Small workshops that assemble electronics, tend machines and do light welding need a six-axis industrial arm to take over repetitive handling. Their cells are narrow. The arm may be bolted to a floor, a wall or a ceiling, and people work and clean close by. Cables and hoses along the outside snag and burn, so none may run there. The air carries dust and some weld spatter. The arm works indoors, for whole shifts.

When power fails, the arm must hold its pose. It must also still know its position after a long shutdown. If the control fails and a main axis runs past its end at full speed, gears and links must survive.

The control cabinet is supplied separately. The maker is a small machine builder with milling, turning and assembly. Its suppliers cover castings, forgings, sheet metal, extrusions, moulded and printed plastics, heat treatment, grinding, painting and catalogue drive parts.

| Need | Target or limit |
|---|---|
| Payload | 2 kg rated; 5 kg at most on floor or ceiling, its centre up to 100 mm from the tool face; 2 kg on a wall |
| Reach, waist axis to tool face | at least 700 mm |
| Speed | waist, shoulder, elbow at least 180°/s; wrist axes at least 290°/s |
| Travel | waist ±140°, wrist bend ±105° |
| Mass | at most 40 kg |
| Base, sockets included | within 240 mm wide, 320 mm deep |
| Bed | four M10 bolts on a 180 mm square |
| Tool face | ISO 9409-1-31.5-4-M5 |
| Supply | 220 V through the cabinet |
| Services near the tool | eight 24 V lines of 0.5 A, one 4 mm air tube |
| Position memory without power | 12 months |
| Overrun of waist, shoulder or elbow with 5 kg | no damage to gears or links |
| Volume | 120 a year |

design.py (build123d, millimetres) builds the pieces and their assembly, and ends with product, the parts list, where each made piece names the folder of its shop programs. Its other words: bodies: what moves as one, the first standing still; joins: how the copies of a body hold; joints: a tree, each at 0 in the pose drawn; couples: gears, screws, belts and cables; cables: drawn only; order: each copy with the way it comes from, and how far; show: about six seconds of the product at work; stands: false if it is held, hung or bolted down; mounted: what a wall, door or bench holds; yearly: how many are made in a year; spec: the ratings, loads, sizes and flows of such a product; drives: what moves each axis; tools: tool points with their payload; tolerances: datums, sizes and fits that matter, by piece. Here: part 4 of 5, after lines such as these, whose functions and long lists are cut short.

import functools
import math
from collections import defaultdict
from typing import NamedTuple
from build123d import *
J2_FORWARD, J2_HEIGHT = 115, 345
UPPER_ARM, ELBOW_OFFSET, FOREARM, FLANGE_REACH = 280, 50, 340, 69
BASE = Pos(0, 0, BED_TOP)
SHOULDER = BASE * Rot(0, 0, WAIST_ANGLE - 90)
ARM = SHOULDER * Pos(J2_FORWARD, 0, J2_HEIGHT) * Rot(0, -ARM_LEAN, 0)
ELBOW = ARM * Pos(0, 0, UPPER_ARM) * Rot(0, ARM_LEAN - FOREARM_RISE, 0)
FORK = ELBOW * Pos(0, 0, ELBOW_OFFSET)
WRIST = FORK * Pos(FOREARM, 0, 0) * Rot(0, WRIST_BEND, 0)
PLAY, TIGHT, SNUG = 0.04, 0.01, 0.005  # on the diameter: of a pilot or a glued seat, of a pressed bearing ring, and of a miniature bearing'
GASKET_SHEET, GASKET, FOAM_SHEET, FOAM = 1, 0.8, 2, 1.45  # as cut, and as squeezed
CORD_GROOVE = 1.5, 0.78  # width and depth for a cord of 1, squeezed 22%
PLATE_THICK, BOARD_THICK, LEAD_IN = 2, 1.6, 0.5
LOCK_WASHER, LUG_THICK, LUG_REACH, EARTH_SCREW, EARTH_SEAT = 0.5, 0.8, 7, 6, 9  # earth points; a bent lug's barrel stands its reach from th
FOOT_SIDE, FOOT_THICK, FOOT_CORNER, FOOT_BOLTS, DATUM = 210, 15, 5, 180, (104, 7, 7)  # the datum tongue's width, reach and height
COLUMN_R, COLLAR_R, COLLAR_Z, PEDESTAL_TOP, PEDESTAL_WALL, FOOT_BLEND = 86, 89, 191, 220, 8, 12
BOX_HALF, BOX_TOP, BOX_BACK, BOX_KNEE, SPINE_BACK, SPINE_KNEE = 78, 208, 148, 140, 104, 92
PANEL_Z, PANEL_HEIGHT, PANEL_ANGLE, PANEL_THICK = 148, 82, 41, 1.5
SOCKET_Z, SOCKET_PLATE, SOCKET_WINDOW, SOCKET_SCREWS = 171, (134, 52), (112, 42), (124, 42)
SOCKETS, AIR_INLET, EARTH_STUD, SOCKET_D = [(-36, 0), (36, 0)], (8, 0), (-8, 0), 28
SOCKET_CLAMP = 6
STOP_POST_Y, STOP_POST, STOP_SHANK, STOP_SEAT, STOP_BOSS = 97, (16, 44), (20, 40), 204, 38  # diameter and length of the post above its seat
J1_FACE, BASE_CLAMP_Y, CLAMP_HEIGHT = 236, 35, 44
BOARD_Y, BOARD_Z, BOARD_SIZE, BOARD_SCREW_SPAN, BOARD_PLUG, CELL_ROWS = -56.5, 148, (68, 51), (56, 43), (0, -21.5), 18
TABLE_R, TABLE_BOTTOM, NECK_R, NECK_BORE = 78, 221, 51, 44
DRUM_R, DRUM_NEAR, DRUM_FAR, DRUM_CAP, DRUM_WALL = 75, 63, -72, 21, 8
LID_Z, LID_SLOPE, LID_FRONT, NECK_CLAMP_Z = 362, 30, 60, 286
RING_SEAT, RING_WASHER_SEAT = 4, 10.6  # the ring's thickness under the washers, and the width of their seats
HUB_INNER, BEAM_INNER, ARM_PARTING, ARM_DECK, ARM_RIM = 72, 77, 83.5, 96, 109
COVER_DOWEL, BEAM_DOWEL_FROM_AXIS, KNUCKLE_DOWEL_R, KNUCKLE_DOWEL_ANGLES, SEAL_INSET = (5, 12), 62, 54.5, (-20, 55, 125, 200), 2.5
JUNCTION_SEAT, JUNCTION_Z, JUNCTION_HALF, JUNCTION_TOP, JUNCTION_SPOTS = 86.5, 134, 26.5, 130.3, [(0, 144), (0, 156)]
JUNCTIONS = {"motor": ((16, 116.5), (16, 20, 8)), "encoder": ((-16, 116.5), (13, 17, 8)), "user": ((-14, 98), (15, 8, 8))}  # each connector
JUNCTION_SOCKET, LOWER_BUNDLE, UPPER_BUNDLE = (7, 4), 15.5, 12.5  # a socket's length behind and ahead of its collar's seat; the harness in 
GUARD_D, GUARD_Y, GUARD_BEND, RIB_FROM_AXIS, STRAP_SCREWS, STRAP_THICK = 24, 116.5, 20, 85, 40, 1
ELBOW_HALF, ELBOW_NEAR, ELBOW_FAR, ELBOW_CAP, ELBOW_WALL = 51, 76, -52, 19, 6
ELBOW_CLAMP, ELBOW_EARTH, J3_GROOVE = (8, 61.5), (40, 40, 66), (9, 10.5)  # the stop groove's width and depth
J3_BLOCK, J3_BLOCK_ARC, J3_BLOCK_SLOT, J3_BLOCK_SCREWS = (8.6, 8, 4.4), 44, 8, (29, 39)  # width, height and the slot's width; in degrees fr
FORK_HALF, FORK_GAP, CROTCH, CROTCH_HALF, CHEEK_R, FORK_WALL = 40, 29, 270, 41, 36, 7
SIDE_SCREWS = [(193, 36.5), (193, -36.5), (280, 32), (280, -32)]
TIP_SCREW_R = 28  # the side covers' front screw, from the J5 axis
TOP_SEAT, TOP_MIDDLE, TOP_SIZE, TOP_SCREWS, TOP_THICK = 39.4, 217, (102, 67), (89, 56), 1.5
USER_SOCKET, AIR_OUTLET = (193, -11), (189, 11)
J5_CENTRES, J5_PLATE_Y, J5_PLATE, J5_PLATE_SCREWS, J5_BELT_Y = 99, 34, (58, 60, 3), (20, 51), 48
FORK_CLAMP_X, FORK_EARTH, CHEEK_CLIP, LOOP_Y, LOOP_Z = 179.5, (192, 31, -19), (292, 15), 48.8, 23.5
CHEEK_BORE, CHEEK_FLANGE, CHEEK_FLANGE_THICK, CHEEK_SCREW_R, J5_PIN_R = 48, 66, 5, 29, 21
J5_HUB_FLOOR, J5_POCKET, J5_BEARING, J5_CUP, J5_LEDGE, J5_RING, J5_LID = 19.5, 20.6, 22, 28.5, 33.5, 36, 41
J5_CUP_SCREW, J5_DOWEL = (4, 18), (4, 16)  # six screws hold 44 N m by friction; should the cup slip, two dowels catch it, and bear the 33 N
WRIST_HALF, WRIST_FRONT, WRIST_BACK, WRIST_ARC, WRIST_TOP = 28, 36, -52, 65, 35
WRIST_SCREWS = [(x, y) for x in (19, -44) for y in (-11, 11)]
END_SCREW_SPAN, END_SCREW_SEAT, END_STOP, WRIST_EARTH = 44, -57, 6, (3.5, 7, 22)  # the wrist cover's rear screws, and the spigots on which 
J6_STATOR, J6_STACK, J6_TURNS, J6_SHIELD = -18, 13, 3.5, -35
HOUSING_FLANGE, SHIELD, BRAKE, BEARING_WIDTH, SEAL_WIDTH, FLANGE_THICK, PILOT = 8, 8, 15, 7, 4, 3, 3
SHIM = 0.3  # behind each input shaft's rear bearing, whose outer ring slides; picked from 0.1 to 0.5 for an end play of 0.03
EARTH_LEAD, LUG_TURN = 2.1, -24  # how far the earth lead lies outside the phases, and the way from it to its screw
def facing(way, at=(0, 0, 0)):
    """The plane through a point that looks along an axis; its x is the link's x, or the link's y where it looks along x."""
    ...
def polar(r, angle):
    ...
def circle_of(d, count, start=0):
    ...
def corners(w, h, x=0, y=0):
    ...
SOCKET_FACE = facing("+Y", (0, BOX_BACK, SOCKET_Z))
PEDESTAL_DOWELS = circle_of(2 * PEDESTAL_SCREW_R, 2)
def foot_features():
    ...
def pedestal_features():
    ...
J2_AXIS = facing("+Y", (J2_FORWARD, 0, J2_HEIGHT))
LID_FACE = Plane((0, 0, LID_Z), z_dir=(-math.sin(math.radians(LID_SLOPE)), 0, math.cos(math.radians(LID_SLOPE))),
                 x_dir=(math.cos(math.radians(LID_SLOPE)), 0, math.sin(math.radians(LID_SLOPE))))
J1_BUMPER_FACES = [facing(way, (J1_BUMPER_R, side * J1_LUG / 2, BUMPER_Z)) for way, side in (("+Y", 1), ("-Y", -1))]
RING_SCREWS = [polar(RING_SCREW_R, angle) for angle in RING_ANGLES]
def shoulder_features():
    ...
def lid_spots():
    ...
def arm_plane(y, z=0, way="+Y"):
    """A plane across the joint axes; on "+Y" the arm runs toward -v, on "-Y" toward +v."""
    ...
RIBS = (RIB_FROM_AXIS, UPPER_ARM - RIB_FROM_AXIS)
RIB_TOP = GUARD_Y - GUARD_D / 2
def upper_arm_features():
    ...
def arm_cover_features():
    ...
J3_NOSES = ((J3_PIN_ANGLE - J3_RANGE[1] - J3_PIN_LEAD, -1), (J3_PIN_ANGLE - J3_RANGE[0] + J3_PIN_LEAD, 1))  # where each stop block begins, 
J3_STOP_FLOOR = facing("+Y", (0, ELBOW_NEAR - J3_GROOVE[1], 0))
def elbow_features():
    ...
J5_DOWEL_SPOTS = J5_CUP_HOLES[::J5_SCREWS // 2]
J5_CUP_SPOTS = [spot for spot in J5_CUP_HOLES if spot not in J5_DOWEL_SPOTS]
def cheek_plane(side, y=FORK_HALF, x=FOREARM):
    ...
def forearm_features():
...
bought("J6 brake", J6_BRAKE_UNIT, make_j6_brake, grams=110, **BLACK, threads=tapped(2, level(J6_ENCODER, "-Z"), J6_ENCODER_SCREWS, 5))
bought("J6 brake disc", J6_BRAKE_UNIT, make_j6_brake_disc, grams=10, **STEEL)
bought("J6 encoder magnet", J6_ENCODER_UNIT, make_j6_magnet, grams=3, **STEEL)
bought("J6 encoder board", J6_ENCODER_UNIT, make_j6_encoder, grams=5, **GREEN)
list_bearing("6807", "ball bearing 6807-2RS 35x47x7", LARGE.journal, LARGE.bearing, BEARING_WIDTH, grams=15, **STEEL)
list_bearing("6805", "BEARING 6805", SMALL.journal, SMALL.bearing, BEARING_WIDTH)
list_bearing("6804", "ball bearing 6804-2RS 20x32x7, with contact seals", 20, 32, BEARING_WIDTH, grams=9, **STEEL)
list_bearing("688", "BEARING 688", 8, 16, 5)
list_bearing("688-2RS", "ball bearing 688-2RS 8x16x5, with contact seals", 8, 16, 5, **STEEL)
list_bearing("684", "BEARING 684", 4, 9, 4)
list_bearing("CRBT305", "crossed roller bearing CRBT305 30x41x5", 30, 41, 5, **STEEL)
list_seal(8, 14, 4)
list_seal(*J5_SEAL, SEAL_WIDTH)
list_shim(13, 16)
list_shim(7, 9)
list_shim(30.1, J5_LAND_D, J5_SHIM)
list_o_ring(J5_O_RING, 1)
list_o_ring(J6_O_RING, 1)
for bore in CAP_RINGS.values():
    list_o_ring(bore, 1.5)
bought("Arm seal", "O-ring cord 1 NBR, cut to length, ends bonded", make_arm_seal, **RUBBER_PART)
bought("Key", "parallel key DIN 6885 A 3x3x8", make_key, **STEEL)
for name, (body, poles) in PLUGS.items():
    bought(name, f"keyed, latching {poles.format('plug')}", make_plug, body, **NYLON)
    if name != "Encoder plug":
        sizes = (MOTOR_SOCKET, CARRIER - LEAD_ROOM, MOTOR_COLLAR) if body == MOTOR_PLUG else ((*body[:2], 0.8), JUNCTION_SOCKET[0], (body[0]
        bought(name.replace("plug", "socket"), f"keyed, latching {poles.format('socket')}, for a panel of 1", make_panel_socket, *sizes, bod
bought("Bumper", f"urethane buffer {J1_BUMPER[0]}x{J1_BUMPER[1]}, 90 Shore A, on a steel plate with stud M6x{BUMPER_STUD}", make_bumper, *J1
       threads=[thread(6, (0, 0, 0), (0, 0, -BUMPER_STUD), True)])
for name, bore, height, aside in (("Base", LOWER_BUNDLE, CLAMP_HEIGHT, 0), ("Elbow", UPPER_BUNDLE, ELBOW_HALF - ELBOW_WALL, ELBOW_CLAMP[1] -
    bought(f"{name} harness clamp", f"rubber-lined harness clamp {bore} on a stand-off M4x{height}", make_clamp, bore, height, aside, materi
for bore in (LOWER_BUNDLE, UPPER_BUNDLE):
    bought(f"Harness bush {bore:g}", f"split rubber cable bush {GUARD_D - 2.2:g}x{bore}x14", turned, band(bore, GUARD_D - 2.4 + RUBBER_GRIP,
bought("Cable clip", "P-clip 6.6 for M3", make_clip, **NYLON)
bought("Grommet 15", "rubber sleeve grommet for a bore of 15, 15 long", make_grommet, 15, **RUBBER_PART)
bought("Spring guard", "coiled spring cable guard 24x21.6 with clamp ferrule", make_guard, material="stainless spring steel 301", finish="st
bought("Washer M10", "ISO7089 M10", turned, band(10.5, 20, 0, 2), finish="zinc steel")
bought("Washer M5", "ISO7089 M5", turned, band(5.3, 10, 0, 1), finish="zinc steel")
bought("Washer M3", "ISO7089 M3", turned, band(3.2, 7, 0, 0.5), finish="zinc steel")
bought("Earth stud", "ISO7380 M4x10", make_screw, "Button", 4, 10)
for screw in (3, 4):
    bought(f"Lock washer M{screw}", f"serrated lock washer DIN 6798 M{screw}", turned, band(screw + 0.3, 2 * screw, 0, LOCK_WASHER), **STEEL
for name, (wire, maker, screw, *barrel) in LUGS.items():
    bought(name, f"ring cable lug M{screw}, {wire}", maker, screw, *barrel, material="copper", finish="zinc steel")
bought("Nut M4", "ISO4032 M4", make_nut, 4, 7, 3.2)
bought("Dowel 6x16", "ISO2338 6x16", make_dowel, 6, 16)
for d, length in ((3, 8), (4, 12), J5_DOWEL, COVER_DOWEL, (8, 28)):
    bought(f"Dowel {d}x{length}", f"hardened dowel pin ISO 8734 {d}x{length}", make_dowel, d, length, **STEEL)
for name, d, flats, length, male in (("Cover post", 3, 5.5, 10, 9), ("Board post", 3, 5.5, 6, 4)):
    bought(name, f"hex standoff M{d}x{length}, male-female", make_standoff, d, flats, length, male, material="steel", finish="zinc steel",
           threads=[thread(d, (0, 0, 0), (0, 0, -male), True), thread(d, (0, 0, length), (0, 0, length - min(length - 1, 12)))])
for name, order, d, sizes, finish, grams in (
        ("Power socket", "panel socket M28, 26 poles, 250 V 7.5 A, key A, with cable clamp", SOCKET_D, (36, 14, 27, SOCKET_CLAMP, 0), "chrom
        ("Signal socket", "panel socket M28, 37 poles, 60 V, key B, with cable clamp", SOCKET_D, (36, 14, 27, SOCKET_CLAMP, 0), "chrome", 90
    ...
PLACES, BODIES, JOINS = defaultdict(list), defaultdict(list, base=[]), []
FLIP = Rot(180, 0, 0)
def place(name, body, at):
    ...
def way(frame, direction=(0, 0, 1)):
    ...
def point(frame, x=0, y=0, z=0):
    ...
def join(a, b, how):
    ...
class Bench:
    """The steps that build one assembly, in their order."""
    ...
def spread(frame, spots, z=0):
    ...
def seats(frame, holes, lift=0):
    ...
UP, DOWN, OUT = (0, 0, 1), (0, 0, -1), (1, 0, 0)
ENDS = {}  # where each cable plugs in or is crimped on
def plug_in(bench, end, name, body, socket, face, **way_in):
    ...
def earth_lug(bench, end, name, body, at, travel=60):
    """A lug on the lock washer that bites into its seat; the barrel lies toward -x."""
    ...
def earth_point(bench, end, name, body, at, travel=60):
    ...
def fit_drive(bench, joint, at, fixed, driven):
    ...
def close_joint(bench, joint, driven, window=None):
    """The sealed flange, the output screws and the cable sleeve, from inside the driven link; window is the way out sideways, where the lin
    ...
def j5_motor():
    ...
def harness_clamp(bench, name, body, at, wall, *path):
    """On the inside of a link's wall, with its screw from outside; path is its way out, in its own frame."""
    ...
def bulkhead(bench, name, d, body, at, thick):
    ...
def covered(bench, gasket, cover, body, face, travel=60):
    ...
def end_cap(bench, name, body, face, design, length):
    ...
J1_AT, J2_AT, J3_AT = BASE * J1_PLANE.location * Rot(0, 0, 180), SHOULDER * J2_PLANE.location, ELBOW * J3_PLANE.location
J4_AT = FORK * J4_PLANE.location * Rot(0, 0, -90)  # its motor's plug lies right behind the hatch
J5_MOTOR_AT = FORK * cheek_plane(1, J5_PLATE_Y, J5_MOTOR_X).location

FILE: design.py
J5_AT, J5_IDLE_AT, J6_AT = FORK * cheek_plane(1, 0).location, FORK * cheek_plane(-1, 0).location, WRIST * facing("+X").location
SOCKETS_AT = BASE * SOCKET_FACE.offset(GASKET + PLATE_THICK).location
EARTH_AT = SOCKETS_AT * Pos(*EARTH_STUD) * Rot(0, 0, 90)
TOP_AT = FORK * Pos(0, 0, TOP_SEAT + GASKET + TOP_THICK)
BOARD_AT = BASE * facing("-Y", (0, BOARD_Y - 6, BOARD_Z)).location
JUNCTION_AT = ARM * Plane((0, JUNCTION_SEAT, JUNCTION_Z), (-1, 0, 0), (0, 1, 0)).location


def build_base(line):
    holes = pedestal_features()
    line.put("Pedestal", "base", BASE)
    line.put("Stop post", "base", BASE * Pos(0, STOP_POST_Y, STOP_SEAT), travel=70)
    line.screws("Set", 5, 8, "base", [BASE * facing("+Y", (0, STOP_POST_Y + (STOP_SHANK[0] - PLAY) / 2 + 8, SOCKET_Z + 5)).location], 60)
    line.screws("Set", 6, 8, "base", seats(BASE, holes["fixture threads"], -0.5), 40)  # they blank the threads that held the casting on the mill
    fit_drive(line, "J1", J1_AT, "base", "shoulder")
    line.put("Battery bracket", "base", BASE, DOWN, 170)
    line.screws("Cap", 4, 8, "base", spread(BASE * level(BRACKET_Z, "-Z").location, BRACKET_SCREWS), 130)
    line.each("Board post", "base", seats(BASE, BRACKET_HOLES))
    line.put("Battery board", "base", BOARD_AT)
    line.screws("Button", 3, 6, "base", spread(BOARD_AT, BOARD_SCREWS, BOARD_THICK))
    for dowel in line.each("Dowel 6x16", "base", spread(BASE, PEDESTAL_DOWELS, FOOT_THICK - 8), DOWN):
        join(dowel, "Pedestal-1", "press")
    foot, foot_holes = Bench("foot"), foot_features()
    foot.put("Foot", "base", BASE)
    foot.put("Base harness clamp", "base", BASE * Pos(0, BASE_CLAMP_Y, FOOT_THICK))
    foot.screws("Cap", 4, 16, "base", seats(BASE, foot_holes["clamp screw"], -5))
    line.mount(foot, BASE, DOWN, 80)
    line.screws("Cap", 6, 18, "base", seats(BASE, foot_holes["pedestal screws"], -7))
    line.put("Panel gasket", "base", BASE, (0, -1, 0))
    line.put("Panel", "base", BASE, (0, -1, 0))
    for k in (1, 2):
        line.screws("Button", 4, 10, "base", seats(BASE, holes[f"panel screws {k}"], FOAM + PANEL_THICK))
    sockets = Bench("sockets")
    sockets.put("Socket plate", "base", BASE * SOCKET_FACE.offset(GASKET).location)
    for name, d, spot in (("Power socket", SOCKET_D, SOCKETS[0]), ("Signal socket", SOCKET_D, SOCKETS[1]), ("Air fitting", 10, AIR_INLET)):
        bulkhead(sockets, name, d, "base", SOCKETS_AT * Pos(*spot), PLATE_THICK)
    sockets.put("Earth stud", "base", EARTH_AT)
    earth_lug(sockets, "base earth", "Twin earth lug", "base", EARTH_AT * FLIP * Pos(0, 0, PLATE_THICK))
    sockets.put("Nut M4", "base", EARTH_AT * FLIP * Pos(0, 0, PLATE_THICK + LOCK_WASHER + LUG_THICK))
    covered(line, "Socket gasket", sockets, "base", BASE * SOCKET_FACE.location)
    line.each("Lock washer M4", "base", spread(SOCKETS_AT, corners(*SOCKET_SCREWS)))  # they bite through the paint, and earth the pedestal
    line.screws("Button", 4, 10, "base", spread(SOCKETS_AT, corners(*SOCKET_SCREWS), 0.5))
    line.each("Washer M10", "base", spread(BASE, corners(FOOT_BOLTS, FOOT_BOLTS), FOOT_THICK), travel=PEDESTAL_TOP)
    return line.screws("Cap", 10, 30, "base", spread(BASE, corners(FOOT_BOLTS, FOOT_BOLTS), FOOT_THICK + 2), PEDESTAL_TOP + 30)


def build_shoulder(line):
    shoulder = Bench("shoulder")
    shoulder.put("Shoulder", "shoulder", SHOULDER)
    for face in J1_BUMPER_FACES:
        shoulder.put("Bumper", "shoulder", SHOULDER * face.location, travel=20)
    shoulder.screws("Set", 5, 5, "shoulder", seats(SHOULDER, shoulder_features()["lug plug"], -0.5))  # it blanks the thread for a transport strap
    line.mount(shoulder, SHOULDER, UP, 80)
    close_joint(line, "J1", "shoulder")
    wall = NECK_R - NECK_BORE + 0.2
    harness_clamp(line, "Base", "shoulder", SHOULDER * facing("+Y", (0, wall - NECK_R, NECK_CLAMP_Z)).location, wall, (0, 0, 10), (0, -130, 0))
    fit_drive(line, "J2", J2_AT, "shoulder", "upper arm")
    ring = SHOULDER * J2_AXIS.offset(DRUM_NEAR).location
    line.put("Stop ring", "shoulder", ring)
    line.each("Washer M5", "shoulder", spread(ring, RING_SCREWS, RING_SEAT))
    line.screws("Button", 5, 16, "shoulder", spread(ring, RING_SCREWS, RING_SEAT + 1))


def wrist_assembly():
    bench, holes = Bench("wrist"), wrist_features()
    wrist = bench.put("Wrist", "wrist", WRIST)
    bench.bearing("6804", J5_IDLE_AT * Pos(0, 0, WRIST_HALF - BEARING_WIDTH), ("forearm", None), ("wrist", wrist), UP)
    join(bench.put("Lip seal 8", "wrist", J6_AT * Pos(0, 0, 23.8)), wrist, "press")
    bench.put(f"O-ring {J6_O_RING}x1", "wrist", J6_AT * Pos(0, 0, WRIST_FRONT - J6_SPIGOT[1] - 0.28))
    join(bench.put(f"Lip seal {J5_SEAL[0]}", "wrist", J5_AT * Pos(0, 0, J5_LAND + SEAL_WIDTH) * FLIP, DOWN), wrist, "press")
    shaft = (spindle := Bench("J6 spindle")).put("J6 shaft", "J6 input", J6_AT)
    spindle.bearing("688", J6_AT * Pos(0, 0, 18), ("J6 input", shaft), ("wrist", None), UP)
    bench.mount(spindle, J6_AT, DOWN, 110)
    join(bench.put("J6 stator", "wrist", J6_AT, DOWN), wrist, "glue")
    join(bench.put("J6 rotor", "J6 input", J6_AT, DOWN), shaft, "glue")
    bench.bearing("688", J6_AT * Pos(0, 0, J6_SHIELD - 3.5), ("J6 input", shaft), ("wrist", None), DOWN)
    bench.put("Shim 16", "wrist", J6_AT * Pos(0, 0, J6_SHIELD - 3.5 - SHIM), DOWN)
    bench.put("J6 end shield", "wrist", J6_AT, DOWN)
    join(bench.bring([place("J6 brake", "wrist", J6_AT), place("J6 brake disc", "J6 input", J6_AT)], J6_AT, DOWN, 40)[1], shaft, "glue")
    back = J6_AT * level(J6_ENCODER, "-Z").location
    bench.screws("Cap", 2.5, 22, "wrist", spread(back, circle_of(J6_CIRCLE, 4, 45)))
    join(bench.put("J6 encoder magnet", "J6 input", J6_AT, DOWN), shaft, "glue")
    bench.put("J6 encoder board", "wrist", J6_AT, DOWN)
    bench.screws("Cap", 2, 12, "wrist", spread(back, J6_ENCODER_SCREWS, 8.1))
    plug_in(bench, "J6 motor", "Motor plug", "wrist", "J6 stator-1", J6_AT * J6_MOTOR_SOCKET.location, path=[way(WRIST, (5, 0, 0)), way(WRIST, (0, 0, 20))])
    plug_in(bench, "J6 encoder", "Encoder plug", "wrist", "J6 encoder board-1", J6_AT * J6_ENCODER_SOCKET.location)
    parts = [place(f"J6 {part}", body, J6_AT) for part, body in (("circular spline", "wrist"), ("flexspline", "flange"), ("wave generator", "J6 input"))]
    join(bench.bring(parts, J6_AT, UP, 40)[2], shaft, "glue")
    bench.screws("Cap", 4, 12, "wrist", seats(WRIST, holes["gear screws"], 5))
    flange = (tool := Bench("tool flange")).put("Tool flange", "flange", J6_AT)
    join(tool.put("Dowel 3x8", "flange", J6_AT * Pos(*TOOL_DOWEL, TOOL_COLLAR - 8.5), DOWN, 20), flange, "press")
    bench.mount(tool, J6_AT, UP, 40)
    bench.screws("Cap", 3, 6, "flange", seats(J6_AT, TOOL_FLANGE_DESIGN[3], -3))
    earth_point(bench, "wrist earth", "Wrist earth lug", "wrist", seats(WRIST, holes["earth screw"])[0] * Rot(0, 0, 90))
    bench.put("Wrist gasket", "wrist", WRIST * Pos(0, 0, WRIST_HALF))
    bench.put("Wrist end gasket", "wrist", WRIST * facing("+X", (WRIST_BACK - FOAM_SHEET, 0, 0)).location, DOWN)
    bench.put("Wrist cover", "wrist", WRIST, (-1, 0, 0), 110)
    bench.screws("Cap", 3, 12, "wrist", seats(WRIST, holes["end screws"], WRIST_BACK - END_SCREW_SEAT))
    bench.screws("Cap", 3, 8, "wrist", spread(WRIST, WRIST_SCREWS, WRIST_TOP - 3))
    return bench


def build_wrist_joint(bench):
    bench.mount(wrist_assembly(), FORK, OUT, 130)
    stub = Bench("idle stub")
    join(stub.put("Idle stub", "forearm", J5_IDLE_AT), "Bearing 6804 inner-1", "glue")  # without a shoulder: the crossed roller bearing alone locates the wrist
    join(stub.put("Dowel 4x12", "forearm", J5_IDLE_AT * Pos(-J5_PIN_R, 0, FORK_GAP - 4), DOWN), "Idle stub-1", "press")
    join(stub.put("Grommet 15", "forearm", J5_IDLE_AT * Pos(0, 0, WRIST_HALF - BEARING_WIDTH) * FLIP), "Idle stub-1", "press")
    bench.mount(stub, J5_IDLE_AT, UP, 40)
    bench.screws("Cap", 3, 12, "forearm", seats(J5_IDLE_AT, CHEEK_HOLES, -3))
    turning, hub, output, spindle = WRIST * facing("+Y").location, Bench("J5 hub"), Bench("J5 output"), Bench("J5 spindle")
    _, outer = hub.bearing("CRBT305", J5_AT * Pos(0, 0, J5_BEARING), ("wrist", hub.put("J5 hub", "wrist", turning)), ("forearm", None), DOWN)
    hub.put("Shim 33", "wrist", turning * Pos(0, 0, J5_LAND), DOWN, 20)
    for dowel in hub.each("Dowel 4x16", "wrist", spread(turning, J5_DOWEL_SPOTS, J5_CUP + 2 - J5_DOWEL[1]), travel=30):
        join(dowel, "J5 hub-1", "press")
    join(outer, output.put("J5 bearing housing", "forearm", J5_AT), "glue")
    output.mount(hub, J5_AT, UP, 30)
    output.put(f"O-ring {J5_O_RING}x1", "forearm", J5_AT * Pos(0, 0, J5_RING - 0.28))
    bench.mount(output, J5_AT, UP, 40)
    bench.bring([place("J5 flexspline", "wrist", turning), place("J5 circular spline", "forearm", J5_AT)], J5_AT, UP, 30)
    bench.screws("Cap", *J5_CUP_SCREW, "wrist", spread(turning, J5_CUP_SPOTS, J5_CUP + 2))
    bench.put("Shim 9", "wrist", turning * Pos(0, 0, J5_CUP - 2 - SHIM), travel=30)
    shaft = spindle.put("J5 shaft", "J5 input", J5_AT)
    join(spindle.put("J5 wave generator", "J5 input", J5_AT), shaft, "glue")
    spindle.bearing("684", J5_AT * Pos(0, 0, J5_CUP - 2), ("J5 input", shaft), ("wrist", None), DOWN)
    spindle.bearing("688-2RS", J5_AT * Pos(0, 0, J5_INPUT), ("J5 input", shaft), ("forearm", None), UP)
    bench.mount(spindle, J5_AT, UP, 40)
    bench.put(f"O-ring {J5_O_RING}x1", "forearm", J5_AT * Pos(0, 0, J5_LID + 0.28))
    bench.put("J5 gear lid", "forearm", J5_AT)
    bench.screws("Cap", 3, 16, "forearm", seats(J5_AT, J5_LID_DESIGN[2]))
    bench.put("J5 pulley", "J5 input", J5_AT)
    bench.screws("Set", 3, 6, "J5 input", [J5_AT * facing("+X", (9, 0, J5_PULLEY_SCREW)).location])


def forearm_assembly():
    """The elbow with the J3 and J4 drives, the forearm and the wrist."""
    bench, holes = Bench("forearm"), forearm_features()
    bench.put("Elbow", "elbow", ELBOW)
    for name in ("hub plug", "side plug"):  # they blank two holes for a user's brackets
        bench.screws("Set", 5, 5, "elbow", seats(ELBOW, elbow_features()[name], -0.5))
    for start, side in J3_NOSES:
        at = ELBOW * J3_STOP_FLOOR.location * Rot(0, 0, start + side * J3_BLOCK_ARC / 2)
        bench.put("Stop block", "elbow", at if side > 0 else at * Pos(0, 0, J3_BLOCK[1]) * FLIP, (0, 0, side), 20)
    bench.screws("Button", 4, 16, "elbow", seats(ELBOW, elbow_features()["stop screws"], J3_BLOCK[1]))
    inner_wall = Plane((ELBOW_CLAMP[0], ELBOW_WALL - ELBOW_HALF, ELBOW_CLAMP[1]), (0, 0, -1), (0, 1, 0))
    harness_clamp(bench, "Elbow", "elbow", ELBOW * inner_wall.location, ELBOW_WALL, (0, 0, 3), (45, 0, 0), (0, 0, -120))
    fit_drive(bench, "J4", J4_AT, "elbow", "forearm")
    fit_drive(bench, "J3", J3_AT, "elbow", "upper arm")
    bench.put("Forearm", "forearm", FORK, OUT)
    close_joint(bench, "J4", "forearm", way(FORK, (0, -90, 0)))
    inner_wall = Plane((FORK_CLAMP_X, FORK_HALF - (wall := FORK_WALL + 0.1), 0), (0, 0, 1), (0, -1, 0))
    harness_clamp(bench, "Forearm", "forearm", FORK * inner_wall.location, wall, (0, 0, 2), (0, -12, 0), (0, 0, 100))
    bench.mount(j5_motor(), J5_MOTOR_AT, UP, 110)
    bench.each("Washer M3", "forearm", seats(FORK, holes["motor plate screws"], J5_PLATE[2]))
    bench.screws("Cap", 3, 8, "forearm", seats(FORK, holes["motor plate screws"], J5_PLATE[2] + 0.5))
    for k, part, end in ((0, "stator", "motor"), (2, "encoder", "encoder")):
        plug_in(bench, f"J5 {end}", f"{end.title()} plug", "forearm", f"J5 {part}-1", J5_MOTOR_AT * J5_SERVO.plug(k).location)
    covered(bench, "Crotch gasket", "Crotch plate", "forearm", FORK * holes["crotch screws"].face.location, 130)
    bench.screws("Button", 3, 8, "forearm", seats(FORK, holes["crotch screws"], GASKET + TOP_THICK), 130)
    build_wrist_joint(bench)
    bench.put("J5 belt", "forearm", J5_AT * Pos(0, 0, J5_BELT_Y) * Rot(0, 0, 180), in_place="wound")  # an endless belt, laid over its pulleys while the motor is slack
    bench.put("Cable clip", "forearm", seats(FORK, holes["clip screw"])[0])
    bench.screws("Button", 3, 6, "forearm", seats(FORK, holes["clip screw"], CLIP_THICK))
    earth_point(bench, "forearm earth", "Twin earth lug", "forearm", FORK * facing("-Y", FORK_EARTH).location * Rot(0, 0, -90), 100)
    top = Bench("top cover")
    top.put("Top cover", "forearm", TOP_AT * Pos(TOP_MIDDLE, 0, -TOP_THICK))
    for name, d, spot in (("User socket", 12, USER_SOCKET), ("Air fitting", 10, AIR_OUTLET)):
        bulkhead(top, name, d, "forearm", TOP_AT * Pos(*spot), TOP_THICK)
    covered(bench, "Top gasket", top, "forearm", FORK * Pos(TOP_MIDDLE, 0, TOP_SEAT))
    bench.screws("Button", 3, 8, "forearm", spread(TOP_AT, corners(*TOP_SCREWS, TOP_MIDDLE)))
    for side, tip_screw in ((1, 6), (-1, 12)):
        covered(bench, "Side gasket", "Side cover", "forearm", face := FORK * cheek_plane(side, x=0).location)
        bench.screws("Cap", 3, 12, "forearm", spread(face, SIDE_SCREWS, GASKET + SIDE_SEAT))
        bench.screws("Cap", 3, tip_screw, "forearm", spread(face, [(FOREARM + TIP_SCREW_R, 0)], GASKET + SIDE_SEAT))
    return bench


def build_arm(line):
    holes, cover, arm = upper_arm_features(), arm_cover_features(), Bench("upper arm")
    arm.put("Upper arm", "upper arm", ARM)
    join(arm.put("Dowel 8x28", "upper arm", seats(ARM, holes["stop pin"], -16.8)[0]), "Upper arm-1", "press")
    for dowel in arm.each("Dowel 5x12", "upper arm", seats(ARM, holes["cover dowels"], -COVER_DOWEL[1] / 2), travel=30):
        join(dowel, "Upper arm-1", "press")
    line.mount(arm, J2_AT, UP, 60)
    close_joint(line, "J2", "upper arm")
    line.mount(forearm_assembly(), J3_AT, DOWN, 60)
    close_joint(line, "J3", "upper arm")
    for half, at in zip(("lower", "upper"), seats(ARM, holes["earth screw"])):
        earth_point(line, f"{half} arm earth", "Earth lug", "upper arm", at * Rot(0, 0, -90))
    panel = Bench("connector plate")
    wall = panel.put("Connector plate", "upper arm", JUNCTION_AT)
    for kind, (spot, _) in JUNCTIONS.items():
        join(socket := panel.put(f"Harness {kind} socket", "upper arm", window := ARM * Pos(*spot, JUNCTION_Z + STRAP_THICK), travel=20), wall, "press")
        plug_in(panel, f"{kind} junction", f"Harness {kind} plug", "upper arm", socket, window * Pos(0, 0, JUNCTION_SOCKET[1]))
    line.mount(panel, JUNCTION_AT, UP, 60)
    line.screws("Cap", 3, 6, "upper arm", seats(ARM, holes["junction screws"], STRAP_THICK), 60)
    for z, turn, rib, bore in ((0, -90, RIBS[0], LOWER_BUNDLE), (UPPER_ARM, 90, RIBS[1], UPPER_BUNDLE)):
        guard, at = Bench(f"guard {bore:g}"), ARM * arm_plane(0, z).location * Rot(0, 0, turn)
        spring = guard.put("Spring guard", "upper arm", at)
        join(guard.put(f"Harness bush {bore:g}", "upper arm", at * facing("+X", (RIB_FROM_AXIS + 2, 0, GUARD_Y)).location, travel=20), spring, "press")
        line.mount(guard, at, UP, 60)
        line.put("Cable strap", "upper arm", ARM * arm_plane(RIB_TOP, rib).location)
    line.screws("Cap", 3, 6, "upper arm", seats(ARM, holes["strap screws"], STRAP_THICK))
    line.each("Cover post", "upper arm", [at for joint in ("J2", "J3") for at in seats(ARM, holes[f"{joint} post screws"], FLANGE_THICK)])
    line.put("Arm seal", "upper arm", ARM * arm_plane(ARM_RIM - CORD_GROOVE[1] + 0.5, way="-Y").location, DOWN)
    line.put("Arm cover", "upper arm", ARM, (0, 1, 0))
    line.screws("Cap", 3, 30, "upper arm", seats(ARM, cover["cover screws"], -3.5))
    line.screws("Cap", 4, 16, "upper arm", seats(ARM, cover["disc screws"], -5))


def close_up(line):
    hatch = elbow_features()["hatch screws"]
    earth_point(line, "elbow earth", "Twin earth lug", "elbow", seats(ELBOW, elbow_features()["earth screw"])[0] * Rot(0, 0, 90), 110)
    earth_point(line, "shoulder earth", "Twin earth lug", "shoulder", seats(SHOULDER, shoulder_features()["earth screw"])[0] * Rot(0, 0, 90), 130)
    covered(line, "Hatch gasket", "Elbow hatch", "elbow", ELBOW * hatch.face.location)
    line.screws("Button", 3, 6, "elbow", seats(ELBOW, hatch, GASKET + TOP_THICK))
    end_cap(line, "Elbow cap", "elbow", ELBOW * facing("-Y", (0, ELBOW_FAR, 0)).location, ELBOW_CAP_DESIGN, 16)
    end_cap(line, "Drum cap", "shoulder", SHOULDER * facing("-Y", (J2_FORWARD, DRUM_FAR, J2_HEIGHT)).location, DRUM_CAP_DESIGN, 20)
    covered(line, "Lid gasket", "Shoulder lid", "shoulder", SHOULDER * LID_FACE.location)
    line.screws("Button", 3, 8, "shoulder", spread(SHOULDER * LID_FACE.location, lid_spots(), GASKET + PLATE_THICK))


LINE = Bench("robot")
BED_BOLTS = build_base(LINE)
build_shoulder(LINE)
build_arm(LINE)
close_up(LINE)

def copies(name):
    return [at * SHAPES[name]() for at in PLACES[name]]


# ---------------------------------------------------------------- harness
class Corner(NamedTuple):
    body: str
    at: Vector
    radius: float = 0


def via(body, frame, *spots):
    """Corners (x, y, z) or (x, y, z, bend radius) in a link's frame."""
    return [Corner(body, Vector(point(frame, *spot[:3])), *spot[3:]) for spot in spots]


def beside(path, frame, r, angle):
    """One strand's lane in a bundle that sets out along the frame's z and follows the path."""
    offset = Vector(way(frame, (*polar(r, angle), 0)))
    lane = [path[0]._replace(at=path[0].at + offset)]
    for before, here, after in zip(path, path[1:], path[2:]):
        a, b = (here.at - before.at).normalized(), (after.at - here.at).normalized()
        inward = (b - a * a.dot(b)).normalized() if a.cross(b).length > 1e-3 else Vector()
        mitre = offset - a * (offset.dot(a + b) / a.dot(a + b))
        lane.append(Corner(here.body, here.at + mitre, here.radius - offset.dot(inward) if here.radius else 0))
        offset = mitre - b * mitre.dot(b)
    return [*lane, path[-1]._replace(at=path[-1].at + offset)]


def cable(d, finish, path):
    """Straight runs and arcs along the corners; a corner without a radius takes the least that the cable bears."""
    ways = [(after.at - here.at).normalized() for here, after in zip(path, path[1:])]
    stations = [(path[0].body, path[0].at, ways[0])]
    for here, a, b in zip(path[1:], ways, ways[1:]):
        leg = (here.radius or 3.1 * d) * math.tan(math.radians(a.get_angle(b)) / 2)
        stations += [(here.body, here.at - a * leg, a), (here.body, here.at + b * leg, b)] if leg > 0.3 else [(here.body, here.at, a)]
    stations.append((path[-1].body, path[-1].at, ways[-1]))
    return {"d": d, "finish": finish, "through": [[body, [round(v, 2) for v in at], [round(v, 3) for v in toward]] for body, at, toward in stations]}


def into(end, straight, aside=0):
    return via(*ENDS[end], (aside, 0, straight), (aside, 0, 0))


def ahead(lane, length):
    """The lane, and one corner straight on from its end."""
    return [*lane, Corner(lane[-1].body, lane[-1].at + (lane[-1].at - lane[-2].at).normalized() * length)]


def feeder(x):
    """From the clamp on the foot up the back of the pedestal to a socket."""
    return via("base", BASE, (0, 66, LOW_RUN, 22), (x, 82, 125, 30), (x, 100, SOCKET_Z, 24), (x, SOCKET_BACK, SOCKET_Z))


def junction_way(strand, *heights):
    """Corners in line with the strand's own share of its connector in the upper arm."""
    (x, y), (wide, thick, _) = JUNCTIONS[strand.split()[-1]]
    outward, upward = {"J3": (1, -1), "J4": (1, 1), "J5": (-1, 1), "J6": (-1, -1)}.get(strand.split()[0], (0, 0))
    return via("upper arm", ARM, *[(x + outward * math.copysign(wide / 4, x), y + upward * thick / 4, JUNCTION_Z + STRAP_THICK + z) for z in heights])


def ring_of(*strands):
    """The angles of strands that lie shoulder to shoulder round the air tube, with the earth wire at -40 degrees from +x."""
    widths = [STRANDS[strand][0] for strand in strands]
    middles = [sum(widths[:k]) + width / 2 for k, width in enumerate(widths)]
    return {strand: 360 * (middle - middles[strands.index("earth")]) / sum(widths) - 40 for strand, middle in zip(strands, middles)}


# The harness is made as such arms have it: no jacketed cable, but loose, fine-stranded ETFE cores, twisted into one strand for each motor
# (3 phases, earth, 2 for the brake: 0.75 mm2 for J1 and J2, 0.34 beyond, 0.14 for brakes) and for each encoder (3 screened pairs of 0.08).
# Lower and upper half each lie in a greased braid with 5% of slack, and are drawn taut and bare, simplified. They fill 42% of the narrowest sleeve.
# Clamps and bushes grip the bundle on both sides of each joint, and the cores wind round the air tube between them: over 240 at J1, 430 at J2,
# 340 at J3 and 170 at J4, which stretches the outer ones 0.3% at most. At J5 a loop of 150 under the idle cover winds up and unwinds.
# The halves are drawn through the sleeves with their crimped contacts bare and staggered; the plugs are latched on afterwards.
POWER, SIGNAL, EARTH = "#d9701e rubber", "#5b4a9a rubber", "#a8c023 rubber"
STRANDS = {**{f"J{k} motor": (4 if k < 3 else 3, POWER) for k in range(1, 7)}, **{f"J{k} encoder": (2.5, SIGNAL) for k in range(1, 7)},
           "earth": (2.5, EARTH), "user": (3.2, "grey rubber"), "air": (4, "#3a6fc4 plastic")}
ARM_STRANDS = ("earth", "J3 motor", "J4 motor", "J5 motor", "J5 encoder", "J4 encoder", "J3 encoder", "J6 encoder", "user", "J6 motor")
LOWER_LANES = {"air": (0, 0), **{strand: (5.6, angle) for strand, angle in ring_of(*ARM_STRANDS[:4], "J2 motor", "J2 encoder", *ARM_STRANDS[4:]).items()}}
UPPER_LANES = {"air": (0, 0), **{strand: (4.5, angle) for strand, angle in ring_of(*ARM_STRANDS).items()}}
WRIST_LANES = {"J6 motor": 90, "earth": 210, "J6 encoder": 330}
EARTH_RISE, TWIN = 18.8, STRANDS["earth"][0] / 2  # from a lug in the upper arm to the earth wire's lane; from the middle of a twin lug to each wire
SOCKET_BACK, LOW_RUN, CLIP_Y = BOX_BACK + GASKET + PLATE_THICK - 9 - SOCKET_CLAMP, FOOT_THICK + CLAMP_HEIGHT, FORK_HALF + CLIP_BORE / 2 + CLIP_THICK + 0.1
TO_NECK = (via("upper arm", ARM, (0, GUARD_Y, RIBS[0] + 9), (0, GUARD_Y, 0, GUARD_BEND))
           + via("shoulder", SHOULDER, (J2_FORWARD, -42, J2_HEIGHT), (J2_FORWARD, -72, J2_HEIGHT, 20), (76, -72, J2_HEIGHT, 20), (56, -34, J2_HEIGHT, 25), (0, 0, 322, 28)))
TO_FOOT = (via("shoulder", SHOULDER, (0, 0, NECK_CLAMP_Z + 4), (0, 0, NECK_CLAMP_Z - 4))
           + via("base", BASE, (0, 0, LOW_RUN, 24), (0, BASE_CLAMP_Y + 4, LOW_RUN)))
TO_INLET = via("base", BASE, *[(AIR_INLET[0], y, z) for y, z in ((76, LOW_RUN), (80, 118), (126, 143), (126, SOCKET_Z), (SOCKET_BACK + SOCKET_CLAMP, SOCKET_Z))])  # under the stop post's boss
TO_ELBOW = via("upper arm", ARM, (0, GUARD_Y, RIBS[1] - 9), (0, GUARD_Y, UPPER_ARM, GUARD_BEND)) + via("elbow", ELBOW, (0, -29, 0))
TO_ROLL = TO_ELBOW + via("elbow", ELBOW, (0, -52, 0, 17), (-27, -42, 27, 17), (-27, 0, ELBOW_OFFSET, 17), (ELBOW_CLAMP[0] + 4, 0, ELBOW_OFFSET))
TO_FORK = TO_ROLL + via("forearm", FORK, (FORK_CLAMP_X - 3, 0, 0))
TO_WRIST = (via("forearm", FORK, (226, -CLIP_Y, LOOP_Z), (301, -CLIP_Y, LOOP_Z, 12), (309, -LOOP_Y, LOOP_Z, 12), (FOREARM + 18, -LOOP_Y, LOOP_Z, 22), (FOREARM + 18, -LOOP_Y, -22, 22),
                (FOREARM - 27, -LOOP_Y, -22, 11), (FOREARM - 27, -LOOP_Y, 0.5, 11), (FOREARM, -LOOP_Y, 0, 11)) + via("wrist", WRIST, (0, WELL_Y, 0, 11), (0, WELL_Y, 12)))


def lower_lane(strand):
    """From the lower bush down to the strand's socket on the base."""
    rest = TO_INLET if strand == "air" else feeder(SOCKETS[STRANDS[strand][1] not in (POWER, EARTH)][0])
    return beside(TO_NECK + TO_FOOT + rest, ARM, *LOWER_LANES[strand])


def to_junction(strand):
    return ahead(lower_lane(strand)[::-1], 6) + junction_way(strand, -JUNCTION_SOCKET[0] - 7, -JUNCTION_SOCKET[0])


def upper_lane(strand, trunk, length):
    """From the strand's plug in the upper arm along the bundle, and straight on for a length."""
    lane = beside(trunk, ARM, *UPPER_LANES[strand])
    if strand == "air":
        start = lower_lane(strand)[::-1]
    elif strand == "earth":
        start = into("upper arm earth", EARTH_RISE)[::-1]
    else:
        plug = JUNCTION_SOCKET[1] + MOTOR_PLUG[2]
        start = junction_way(strand, plug, plug + 7) + ahead(lane[1::-1], 6)[2:]
    return ahead(start + lane, length)


def in_shoulder(strand, length):
    return ahead(lower_lane(strand)[:len(TO_NECK) - 1:-1], length)


def to_wrist(angle, rise):
    """Over the J5 motor, round the loop under the idle side cover, through the hollow stub and up the wrist's well."""
    lane = ahead(beside(TO_WRIST, FORK * Rot(0, 90, 0), 1.7, angle), rise)
    return ahead(lane[1::-1], 14)[2:] + lane


def to_socket(k, x, z, *corners_before):
    return via("base", BASE, *corners_before, *[(SOCKETS[k][0] + x, y, SOCKET_Z + z) for y in (112, SOCKET_BACK)])


def motor_leads(joint, at):
    """Three phases from the winding, the housing's earth and the brake's two leads, through the slot in the end shield and the notch in the brake into the motor socket."""
    drive, body = DRIVES[joint][0], ENDS[f"{joint} motor"][0]
    (inner, outer), brake = lead_radii(drive), drive.back - BRAKE

    def lead(d, colour, start, x, r, pole, row):
        cavity = pole * MOTOR_POLES, -socket_radius(drive) - row * MOTOR_POLES / 2
        return cable(d, colour, start + via(body, at, (x, -r, brake - 1), (*cavity, brake - LEAD_ROOM + 2.1), (*cavity, brake - LEAD_ROOM)))

    return [*[lead(1.5, colour, via(body, at, (1.5 * k, -inner, drive.end + 3.5), (1.5 * k, -inner, drive.end + 0.5), (1.5 * k, -outer, drive.end - 5)), 1.5 * k, outer, k, -1)
              for k, colour in ((-1, "black rubber"), (0, "#6b4226 rubber"), (1, "grey rubber"))],
            lead(1.5, EARTH, into(f"{joint} earth", 0)[:1], 0, outer + EARTH_LEAD, 0, 1),
            *[lead(0.8, "#c0281e rubber", via(body, at, (2.5 * k, -outer - 1.3, brake + 7)), 2.5 * k, outer + 1.3, k, 1) for k in (-1, 1)]]


def earth_wires():
    """From the power socket to the stud, and from link to link; the wire is cut only where both its ends are crimped into one lug, and in the upper arm, where each half has a lug of its own."""
    lower, to_roll, to_fork = lower_lane("earth"), upper_lane("earth", TO_ROLL, 10), upper_lane("earth", TO_FORK, 14)
    return [cable(*STRANDS["earth"], path) for path in (
        via("base", BASE, *[(SOCKETS[0][0] + 8, y, SOCKET_Z + LUG_REACH) for y in (SOCKET_BACK, 127)]) + into("base earth", 13.5, -TWIN),
        into("base earth", 13.5, TWIN)[::-1] + ahead(lower[-3:len(TO_NECK) - 1:-1], 30) + into("shoulder earth", 16, TWIN),
        into("shoulder earth", 26, -TWIN)[::-1] + lower[len(TO_NECK) - 2::-1] + into("lower arm earth", EARTH_RISE),
        to_roll + into("elbow earth", 12, -TWIN),
        into("elbow earth", 8, TWIN)[::-1] + ahead(to_roll, 20)[-1:] + to_fork[-2:] + into("forearm earth", 9, TWIN),
        into("forearm earth", 40, -TWIN)[::-1] + to_wrist(WRIST_LANES["earth"], 12.2) + into("wrist earth", 2))]


# Supply rails, all from the cabinet, which is left out. Its stop button and guard switch cut the drives' torque and the 24 V in two channels.
#   Motors: six servo drives on 220 V, 2.5 kVA; each fused and limited to its gear's peak: J1 and J2 4 A (6.1), J3 2.2 A (3.5), J4 1.4 A (2.7), J5 and J6 0.6 A (1.8);
#     power socket (18 phases, 6 brakes, their return, earth: 26 poles), orange strands. Nothing in a winding opens: each drive watches its motor's heat
#     by an I2t model and by the encoder's temperature sensor, read over the serial pair; when hot it stops the axis, sets the brake, and only then drops the torque.
#   Brakes: 24 V, 2 A in all, one relay output a brake; two cores of each orange strand. They close when the rail drops.
#   Encoders: 5 V, 0.15 A each, and a serial pair, from each drive's encoder input; violet strands.
#   User: nine lines of 24 V from the cabinet's I/O, each limited to 0.5 A, in three groups; each group has a return of its own, fused at 1.5 A. Grey strand, 12 cores
#     of 0.14 mm2, and one unbroken air tube of 0.4 MPa, both to the top of the forearm. Signal socket: 24 for the encoders, 12 for the user and 1 for the screens: 37 poles.
#   Back-up: 3.4 V, 0.36 mA for all six, 18 months from two 3.6 V cells on the battery board; joined behind the signal socket to one pair of each violet strand.
#   Earth: from the power socket to the stud, and so to the pedestal; on by a wire of 1.5 mm2 to a lug on each link: shoulder, upper arm, elbow, forearm and wrist,
#     under 0.05 ohm to the last. A core of each orange strand earths its motor too: at J1 to J4 through the motor socket to a lug on the housing.
#   In the upper arm the harness parts at three connectors of three sizes: 220 V on one side of the plate, encoders and user lines 14 away on the other.
#     The encoders' connector has 24 poles for the cores and 2 for the screens. The earth wire has no connector: each half ends on a lug of its own.
CABLES = [
    *earth_wires(),
    *[cable(*STRANDS[strand], path) for strand, path in (
        ("J1 motor", into("J1 motor", 18)[::-1] + to_socket(0, -8, -6, (-50, 62, 100), (-52, 88, 150))),
        ("J1 encoder", into("J1 encoder", 12)[::-1] + to_socket(1, 8, -6, (54, 50, 104), (52, 88, 150))),
        ("J2 motor", in_shoulder("J2 motor", 34) + via("shoulder", SHOULDER, (58, -28, 368), (84, -66, 380)) + into("J2 motor", 16)),
        ("J2 encoder", in_shoulder("J2 encoder", 12) + via("shoulder", SHOULDER, (58, -30, 320), (74, -53, 328)) + into("J2 encoder", 10)),
        *[(strand, to_junction(strand)) for strand in ARM_STRANDS[1:]],
        ("J3 motor", upper_lane("J3 motor", TO_ELBOW, 19) + into("J3 motor", 10)),
        ("J3 encoder", upper_lane("J3 encoder", TO_ELBOW, 10.6) + into("J3 encoder", 9)),
        ("J4 motor", upper_lane("J4 motor", TO_ROLL, 10) + into("J4 motor", 12)),
        ("J4 encoder", upper_lane("J4 encoder", TO_ROLL, 12) + into("J4 encoder", 14)),
        ("J5 motor", upper_lane("J5 motor", TO_FORK, 14) + into("J5 motor", 8)),
        ("J5 encoder", upper_lane("J5 encoder", TO_FORK, 15) + into("J5 encoder", 14)),
        ("J6 motor", upper_lane("J6 motor", TO_FORK, 16) + to_wrist(WRIST_LANES["J6 motor"], 11) + into("J6 motor", 8)),
        ("J6 encoder", upper_lane("J6 encoder", TO_FORK, 16) + to_wrist(WRIST_LANES["J6 encoder"], 17.7) + via("wrist", WRIST, (-12, 2, 29.7), (-35, 2, 29.7), (-44, 2, 26.5)) + into("J6 encoder", 9.5)),
        ("user", upper_lane("user", TO_FORK, 16) + via("forearm", TOP_AT, (*USER_SOCKET, -18), (*USER_SOCKET, -9))),
        ("air", upper_lane("air", TO_FORK, 19) + via("forearm", TOP_AT, (*AIR_OUTLET, -18), (*AIR_OUTLET, -9))))],
    *[cable(1.2, colour, via("base", BOARD_AT, (BOARD_PLUG[0] + k, BOARD_PLUG[1], BOARD_THICK), (BOARD_PLUG[0] + k, BOARD_PLUG[1], 10), (BOARD_PLUG[0] + k, -42, 6))
            + to_socket(1, 8 + k, 5, (52 + k, -30, 104), (62 + k, 30, 118), (58 + k, 88, 160))) for k, colour in ((-1, "#c0281e rubber"), (1, "black rubber"))],
    cable(2, POWER, via("wrist", J6_AT, (-2, 25.5, J6_SHIELD + 3), (-2, 25.5, J6_BRAKE), (-2, 23.4, J6_BRAKE - 4))),
    *[lead for joint, at in (("J1", J1_AT), ("J2", J2_AT), ("J3", J3_AT), ("J4", J4_AT)) for lead in motor_leads(joint, at)]]

if __name__ == "__main__":
    assembly = Compound(children=[
        *copies("Foot"),  # Foot
        *copies("Pedestal"),  # Pedestal
        *copies("Stop post"),  # Stop post
        *copies("Panel"),  # Panel
        *copies("Panel gasket"),  # Panel gasket
        *copies("Socket plate"),  # Socket plate
        *copies("Battery bracket"),  # Battery bracket
        *copies("Battery board"),  # Battery board
        *copies("Shoulder"),  # Shoulder
        *copies("Shoulder lid"),  # Shoulder lid
        *copies("Stop ring"),  # Stop ring
        *copies("Drum cap"),  # Drum cap
        *copies("Upper arm"),  # Upper arm
        *copies("Arm cover"),  # Arm cover
        *copies("Cable strap"),  # Cable strap
        *copies("Connector plate"),  # Connector plate
        *copies("Elbow"),  # Elbow
        *copies("Stop block"),  # Stop block
        *copies("Elbow cap"),  # Elbow cap
        *copies("Elbow hatch"),  # Elbow hatch
        *copies("Forearm"),  # Forearm
        *copies("Side cover"),  # Side cover
        *copies("Top cover"),  # Top cover
        *copies("Crotch plate"),  # Crotch plate
        *copies("J5 motor plate"),  # J5 motor plate
        *copies("J5 bearing housing"),  # J5 bearing housing
        *copies("J5 hub"),  # J5 hub
        *copies("J5 shaft"),  # J5 shaft
        *copies("J5 gear lid"),  # J5 gear lid
        *copies("J5 pulley"),  # J5 pulley
        *copies("Idle stub"),  # Idle stub
        *copies("Wrist"),  # Wrist
        *copies("Wrist cover"),  # Wrist cover
        *copies("J6 shaft"),  # J6 shaft
        *copies("J6 end shield"),  # J6 end shield
        *copies("Tool flange"),  # Tool flange
        *copies("Socket gasket"),  # Socket gasket
        *copies("Lid gasket"),  # Lid gasket
        *copies("Hatch gasket"),  # Hatch gasket
        *copies("Top gasket"),  # Top gasket
        *copies("Crotch gasket"),  # Crotch gasket
        *copies("Side gasket"),  # Side gasket
        *copies("Wrist gasket"),  # Wrist gasket
        *copies("Wrist end gasket"),  # Wrist end gasket
        *copies("J1 housing"),  # J1 housing
        *copies("J1 shaft"),  # J1 shaft
        *copies("J1 cable sleeve"),  # J1 cable sleeve
        *copies("End shield size 25"),  # End shield size 25
        *copies("Encoder carrier size 25"),  # Encoder carrier size 25
        *copies("Sleeve guide 25"),  # Sleeve guide 25
        *copies("Sleeve flange size 25"),  # Sleeve flange size 25
        *copies("Circular spline size 25"),  # Circular spline size 25
        *copies("Flexspline size 25"),  # Flexspline size 25
        *copies("Wave generator size 25"),  # Wave generator size 25
        *copies("Output bearing outer size 25"),  # Output bearing outer size 25
        *copies("Output bearing inner size 25"),  # Output bearing inner size 25
        *copies("Output seal size 25"),  # Output seal size 25
        *copies("Circlip 32"),  # Circlip 32
        *copies("Shim 47"),  # Shim 47
        *copies("O-ring 66x1"),  # O-ring 66x1
        *copies("O-ring 90x1"),  # O-ring 90x1
        *copies("O-ring 54x1"),  # O-ring 54x1
        *copies("Lip seal 32"),  # Lip seal 32
        *copies("Lip seal 35"),  # Lip seal 35
        *copies("J1 stator"),  # J1 stator
        *copies("J1 rotor"),  # J1 rotor
        *copies("J1 brake"),  # J1 brake
        *copies("J1 brake disc"),  # J1 brake disc
        *copies("Encoder ring 32"),  # Encoder ring 32
        *copies("Encoder board 32"),  # Encoder board 32
        *copies("J2 housing"),  # J2 housing
        *copies("J2 shaft"),  # J2 shaft
        *copies("J2 cable sleeve"),  # J2 cable sleeve
        *copies("J2 stator"),  # J2 stator
        *copies("J2 rotor"),  # J2 rotor
        *copies("J2 brake"),  # J2 brake
        *copies("J2 brake disc"),  # J2 brake disc
        *copies("J3 housing"),  # J3 housing
        *copies("J3 shaft"),  # J3 shaft
        *copies("J3 cable sleeve"),  # J3 cable sleeve
        *copies("End shield size 20"),  # End shield size 20
        *copies("Encoder carrier size 20"),  # Encoder carrier size 20
        *copies("Sleeve guide 17"),  # Sleeve guide 17
        *copies("Sleeve flange size 20"),  # Sleeve flange size 20
        *copies("Circular spline size 20"),  # Circular spline size 20
        *copies("Flexspline size 20"),  # Flexspline size 20
        *copies("Wave generator size 20"),  # Wave generator size 20
        *copies("Output bearing outer size 20"),  # Output bearing outer size 20
        *copies("Output bearing inner size 20"),  # Output bearing inner size 20
        *copies("Output seal size 20"),  # Output seal size 20
        *copies("Circlip 24"),  # Circlip 24
        *copies("Shim 37"),  # Shim 37
        *copies("O-ring 75x1"),  # O-ring 75x1
        *copies("O-ring 44x1"),  # O-ring 44x1
        *copies("Lip seal 24"),  # Lip seal 24
        *copies("Lip seal 25"),  # Lip seal 25
        *copies("J3 stator"),  # J3 stator
        *copies("J3 rotor"),  # J3 rotor
        *copies("J3 brake"),  # J3 brake
        *copies("J3 brake disc"),  # J3 brake disc
        *copies("Encoder ring 24"),  # Encoder ring 24
        *copies("Encoder board 24"),  # Encoder board 24
        *copies("J4 housing"),  # J4 housing
        *copies("J4 shaft"),  # J4 shaft
        *copies("J4 cable sleeve"),  # J4 cable sleeve
        *copies("End shield size 17"),  # End shield size 17
        *copies("Encoder carrier size 17"),  # Encoder carrier size 17
        *copies("Sleeve flange size 17"),  # Sleeve flange size 17
        *copies("Circular spline size 17"),  # Circular spline size 17
        *copies("Flexspline size 17"),  # Flexspline size 17
        *copies("Wave generator size 17"),  # Wave generator size 17
        *copies("Output bearing outer size 17"),  # Output bearing outer size 17
        *copies("Output bearing inner size 17"),  # Output bearing inner size 17
        *copies("Output seal size 17"),  # Output seal size 17
        *copies("O-ring 46x1"),  # O-ring 46x1
        *copies("O-ring 65x1"),  # O-ring 65x1
        *copies("J4 stator"),  # J4 stator
        *copies("J4 rotor"),  # J4 rotor
        *copies("J4 brake"),  # J4 brake
        *copies("J4 brake disc"),  # J4 brake disc
        *copies("J5 stator"),  # J5 stator
        *copies("J5 brake"),  # J5 brake
        *copies("J5 encoder"),  # J5 encoder
        *copies("J5 rotor"),  # J5 rotor
        *copies("J5 motor pulley"),  # J5 motor pulley
        *copies("J5 belt"),  # J5 belt
        *copies("J5 circular spline"),  # J5 circular spline
        *copies("J5 flexspline"),  # J5 flexspline
        *copies("J5 wave generator"),  # J5 wave generator
        *copies("J6 circular spline"),  # J6 circular spline
        *copies("J6 flexspline"),  # J6 flexspline
        *copies("J6 wave generator"),  # J6 wave generator
        *copies("J6 stator"),  # J6 stator
        *copies("J6 rotor"),  # J6 rotor
        *copies("J6 brake"),  # J6 brake
        *copies("J6 brake disc"),  # J6 brake disc
        *copies("J6 encoder magnet"),  # J6 encoder magnet
        *copies("J6 encoder board"),  # J6 encoder board
        *copies("Bearing 6807 inner"),  # Bearing 6807 inner
        *copies("Bearing 6807 outer"),  # Bearing 6807 outer
        *copies("Bearing 6805 inner"),  # Bearing 6805 inner
        *copies("Bearing 6805 outer"),  # Bearing 6805 outer
        *copies("Bearing 6804 inner"),  # Bearing 6804 inner
        *copies("Bearing 6804 outer"),  # Bearing 6804 outer
        *copies("Bearing 688 inner"),  # Bearing 688 inner
        *copies("Bearing 688 outer"),  # Bearing 688 outer
        *copies("Bearing 688-2RS inner"),  # Bearing 688-2RS inner
        *copies("Bearing 688-2RS outer"),  # Bearing 688-2RS outer
        *copies("Bearing 684 inner"),  # Bearing 684 inner
        *copies("Bearing 684 outer"),  # Bearing 684 outer
        *copies("Bearing CRBT305 inner"),  # Bearing CRBT305 inner
        *copies("Bearing CRBT305 outer"),  # Bearing CRBT305 outer
        *copies("Lip seal 8"),  # Lip seal 8
        *copies("Lip seal 45"),  # Lip seal 45
        *copies("Shim 16"),  # Shim 16
        *copies("Shim 9"),  # Shim 9
        *copies("Shim 33"),  # Shim 33
        *copies("O-ring 42x1"),  # O-ring 42x1
        *copies("O-ring 113.6x1.5"),  # O-ring 113.6x1.5
        *copies("O-ring 85.6x1.5"),  # O-ring 85.6x1.5
        *copies("Arm seal"),  # Arm seal
        *copies("Key"),  # Key
        *copies("Motor plug"),  # Motor plug
        *copies("Motor socket"),  # Motor socket
        *copies("Encoder plug"),  # Encoder plug
        *copies("Harness motor plug"),  # Harness motor plug
        *copies("Harness motor socket"),  # Harness motor socket
        *copies("Harness encoder plug"),  # Harness encoder plug
        *copies("Harness encoder socket"),  # Harness encoder socket
        *copies("Harness user plug"),  # Harness user plug
        *copies("Harness user socket"),  # Harness user socket
        *copies("Bumper"),  # Bumper
        *copies("Base harness clamp"),  # Base harness clamp
        *copies("Elbow harness clamp"),  # Elbow harness clamp
        *copies("Forearm harness clamp"),  # Forearm harness clamp
        *copies("Harness bush 15.5"),  # Harness bush 15.5
        *copies("Harness bush 12.5"),  # Harness bush 12.5
        *copies("Cable clip"),  # Cable clip
        *copies("Grommet 15"),  # Grommet 15
        *copies("Spring guard"),  # Spring guard
        *copies("Washer M10"),  # Washer M10
        *copies("Washer M5"),  # Washer M5
        *copies("Washer M3"),  # Washer M3
        *copies("Earth stud"),  # Earth stud
        *copies("Lock washer M3"),  # Lock washer M3
        *copies("Lock washer M4"),  # Lock washer M4
        *copies("Earth lug"),  # Earth lug
        *copies("Twin earth lug"),  # Twin earth lug
        *copies("Motor earth lug"),  # Motor earth lug
        *copies("Wrist earth lug"),  # Wrist earth lug
        *copies("Nut M4"),  # Nut M4
        *copies("Dowel 6x16"),  # Dowel 6x16
        *copies("Dowel 3x8"),  # Dowel 3x8
        *copies("Dowel 4x12"),  # Dowel 4x12
        *copies("Dowel 4x16"),  # Dowel 4x16
        *copies("Dowel 5x12"),  # Dowel 5x12
        *copies("Dowel 8x28"),  # Dowel 8x28
        *copies("Cover post"),  # Cover post
        *copies("Board post"),  # Board post
        *copies("Power socket"),  # Power socket
        *copies("Panel nut M28"),  # Panel nut M28
        *copies("Signal socket"),  # Signal socket
        *copies("User socket"),  # User socket
        *copies("Panel nut M12"),  # Panel nut M12
        *copies("Air fitting"),  # Air fitting
        *copies("Panel nut M10"),  # Panel nut M10
        *copies("Set screw M5x8"),  # Set screw M5x8
        *copies("Set screw M6x8"),  # Set screw M6x8
        *copies("Button screw M3x6"),  # Button screw M3x6
        *copies("Set screw M3x4"),  # Set screw M3x4
        *copies("Cap screw M4x40"),  # Cap screw M4x40
        *copies("Cap screw M2.5x12"),  # Cap screw M2.5x12
        *copies("Cap screw M4x8"),  # Cap screw M4x8
        *copies("Cap screw M4x16"),  # Cap screw M4x16
        *copies("Cap screw M6x18"),  # Cap screw M6x18
        *copies("Button screw M4x10"),  # Button screw M4x10
        *copies("Cap screw M10x30"),  # Cap screw M10x30
        *copies("Set screw M5x5"),  # Set screw M5x5
        *copies("Cap screw M4x30"),  # Cap screw M4x30
        *copies("Button screw M4x12"),  # Button screw M4x12
        *copies("Button screw M5x16"),  # Button screw M5x16
        *copies("Button screw M4x16"),  # Button screw M4x16
        *copies("Cap screw M3x35"),  # Cap screw M3x35
        *copies("Cap screw M3x25"),  # Cap screw M3x25
        *copies("Set screw M3x5"),  # Set screw M3x5
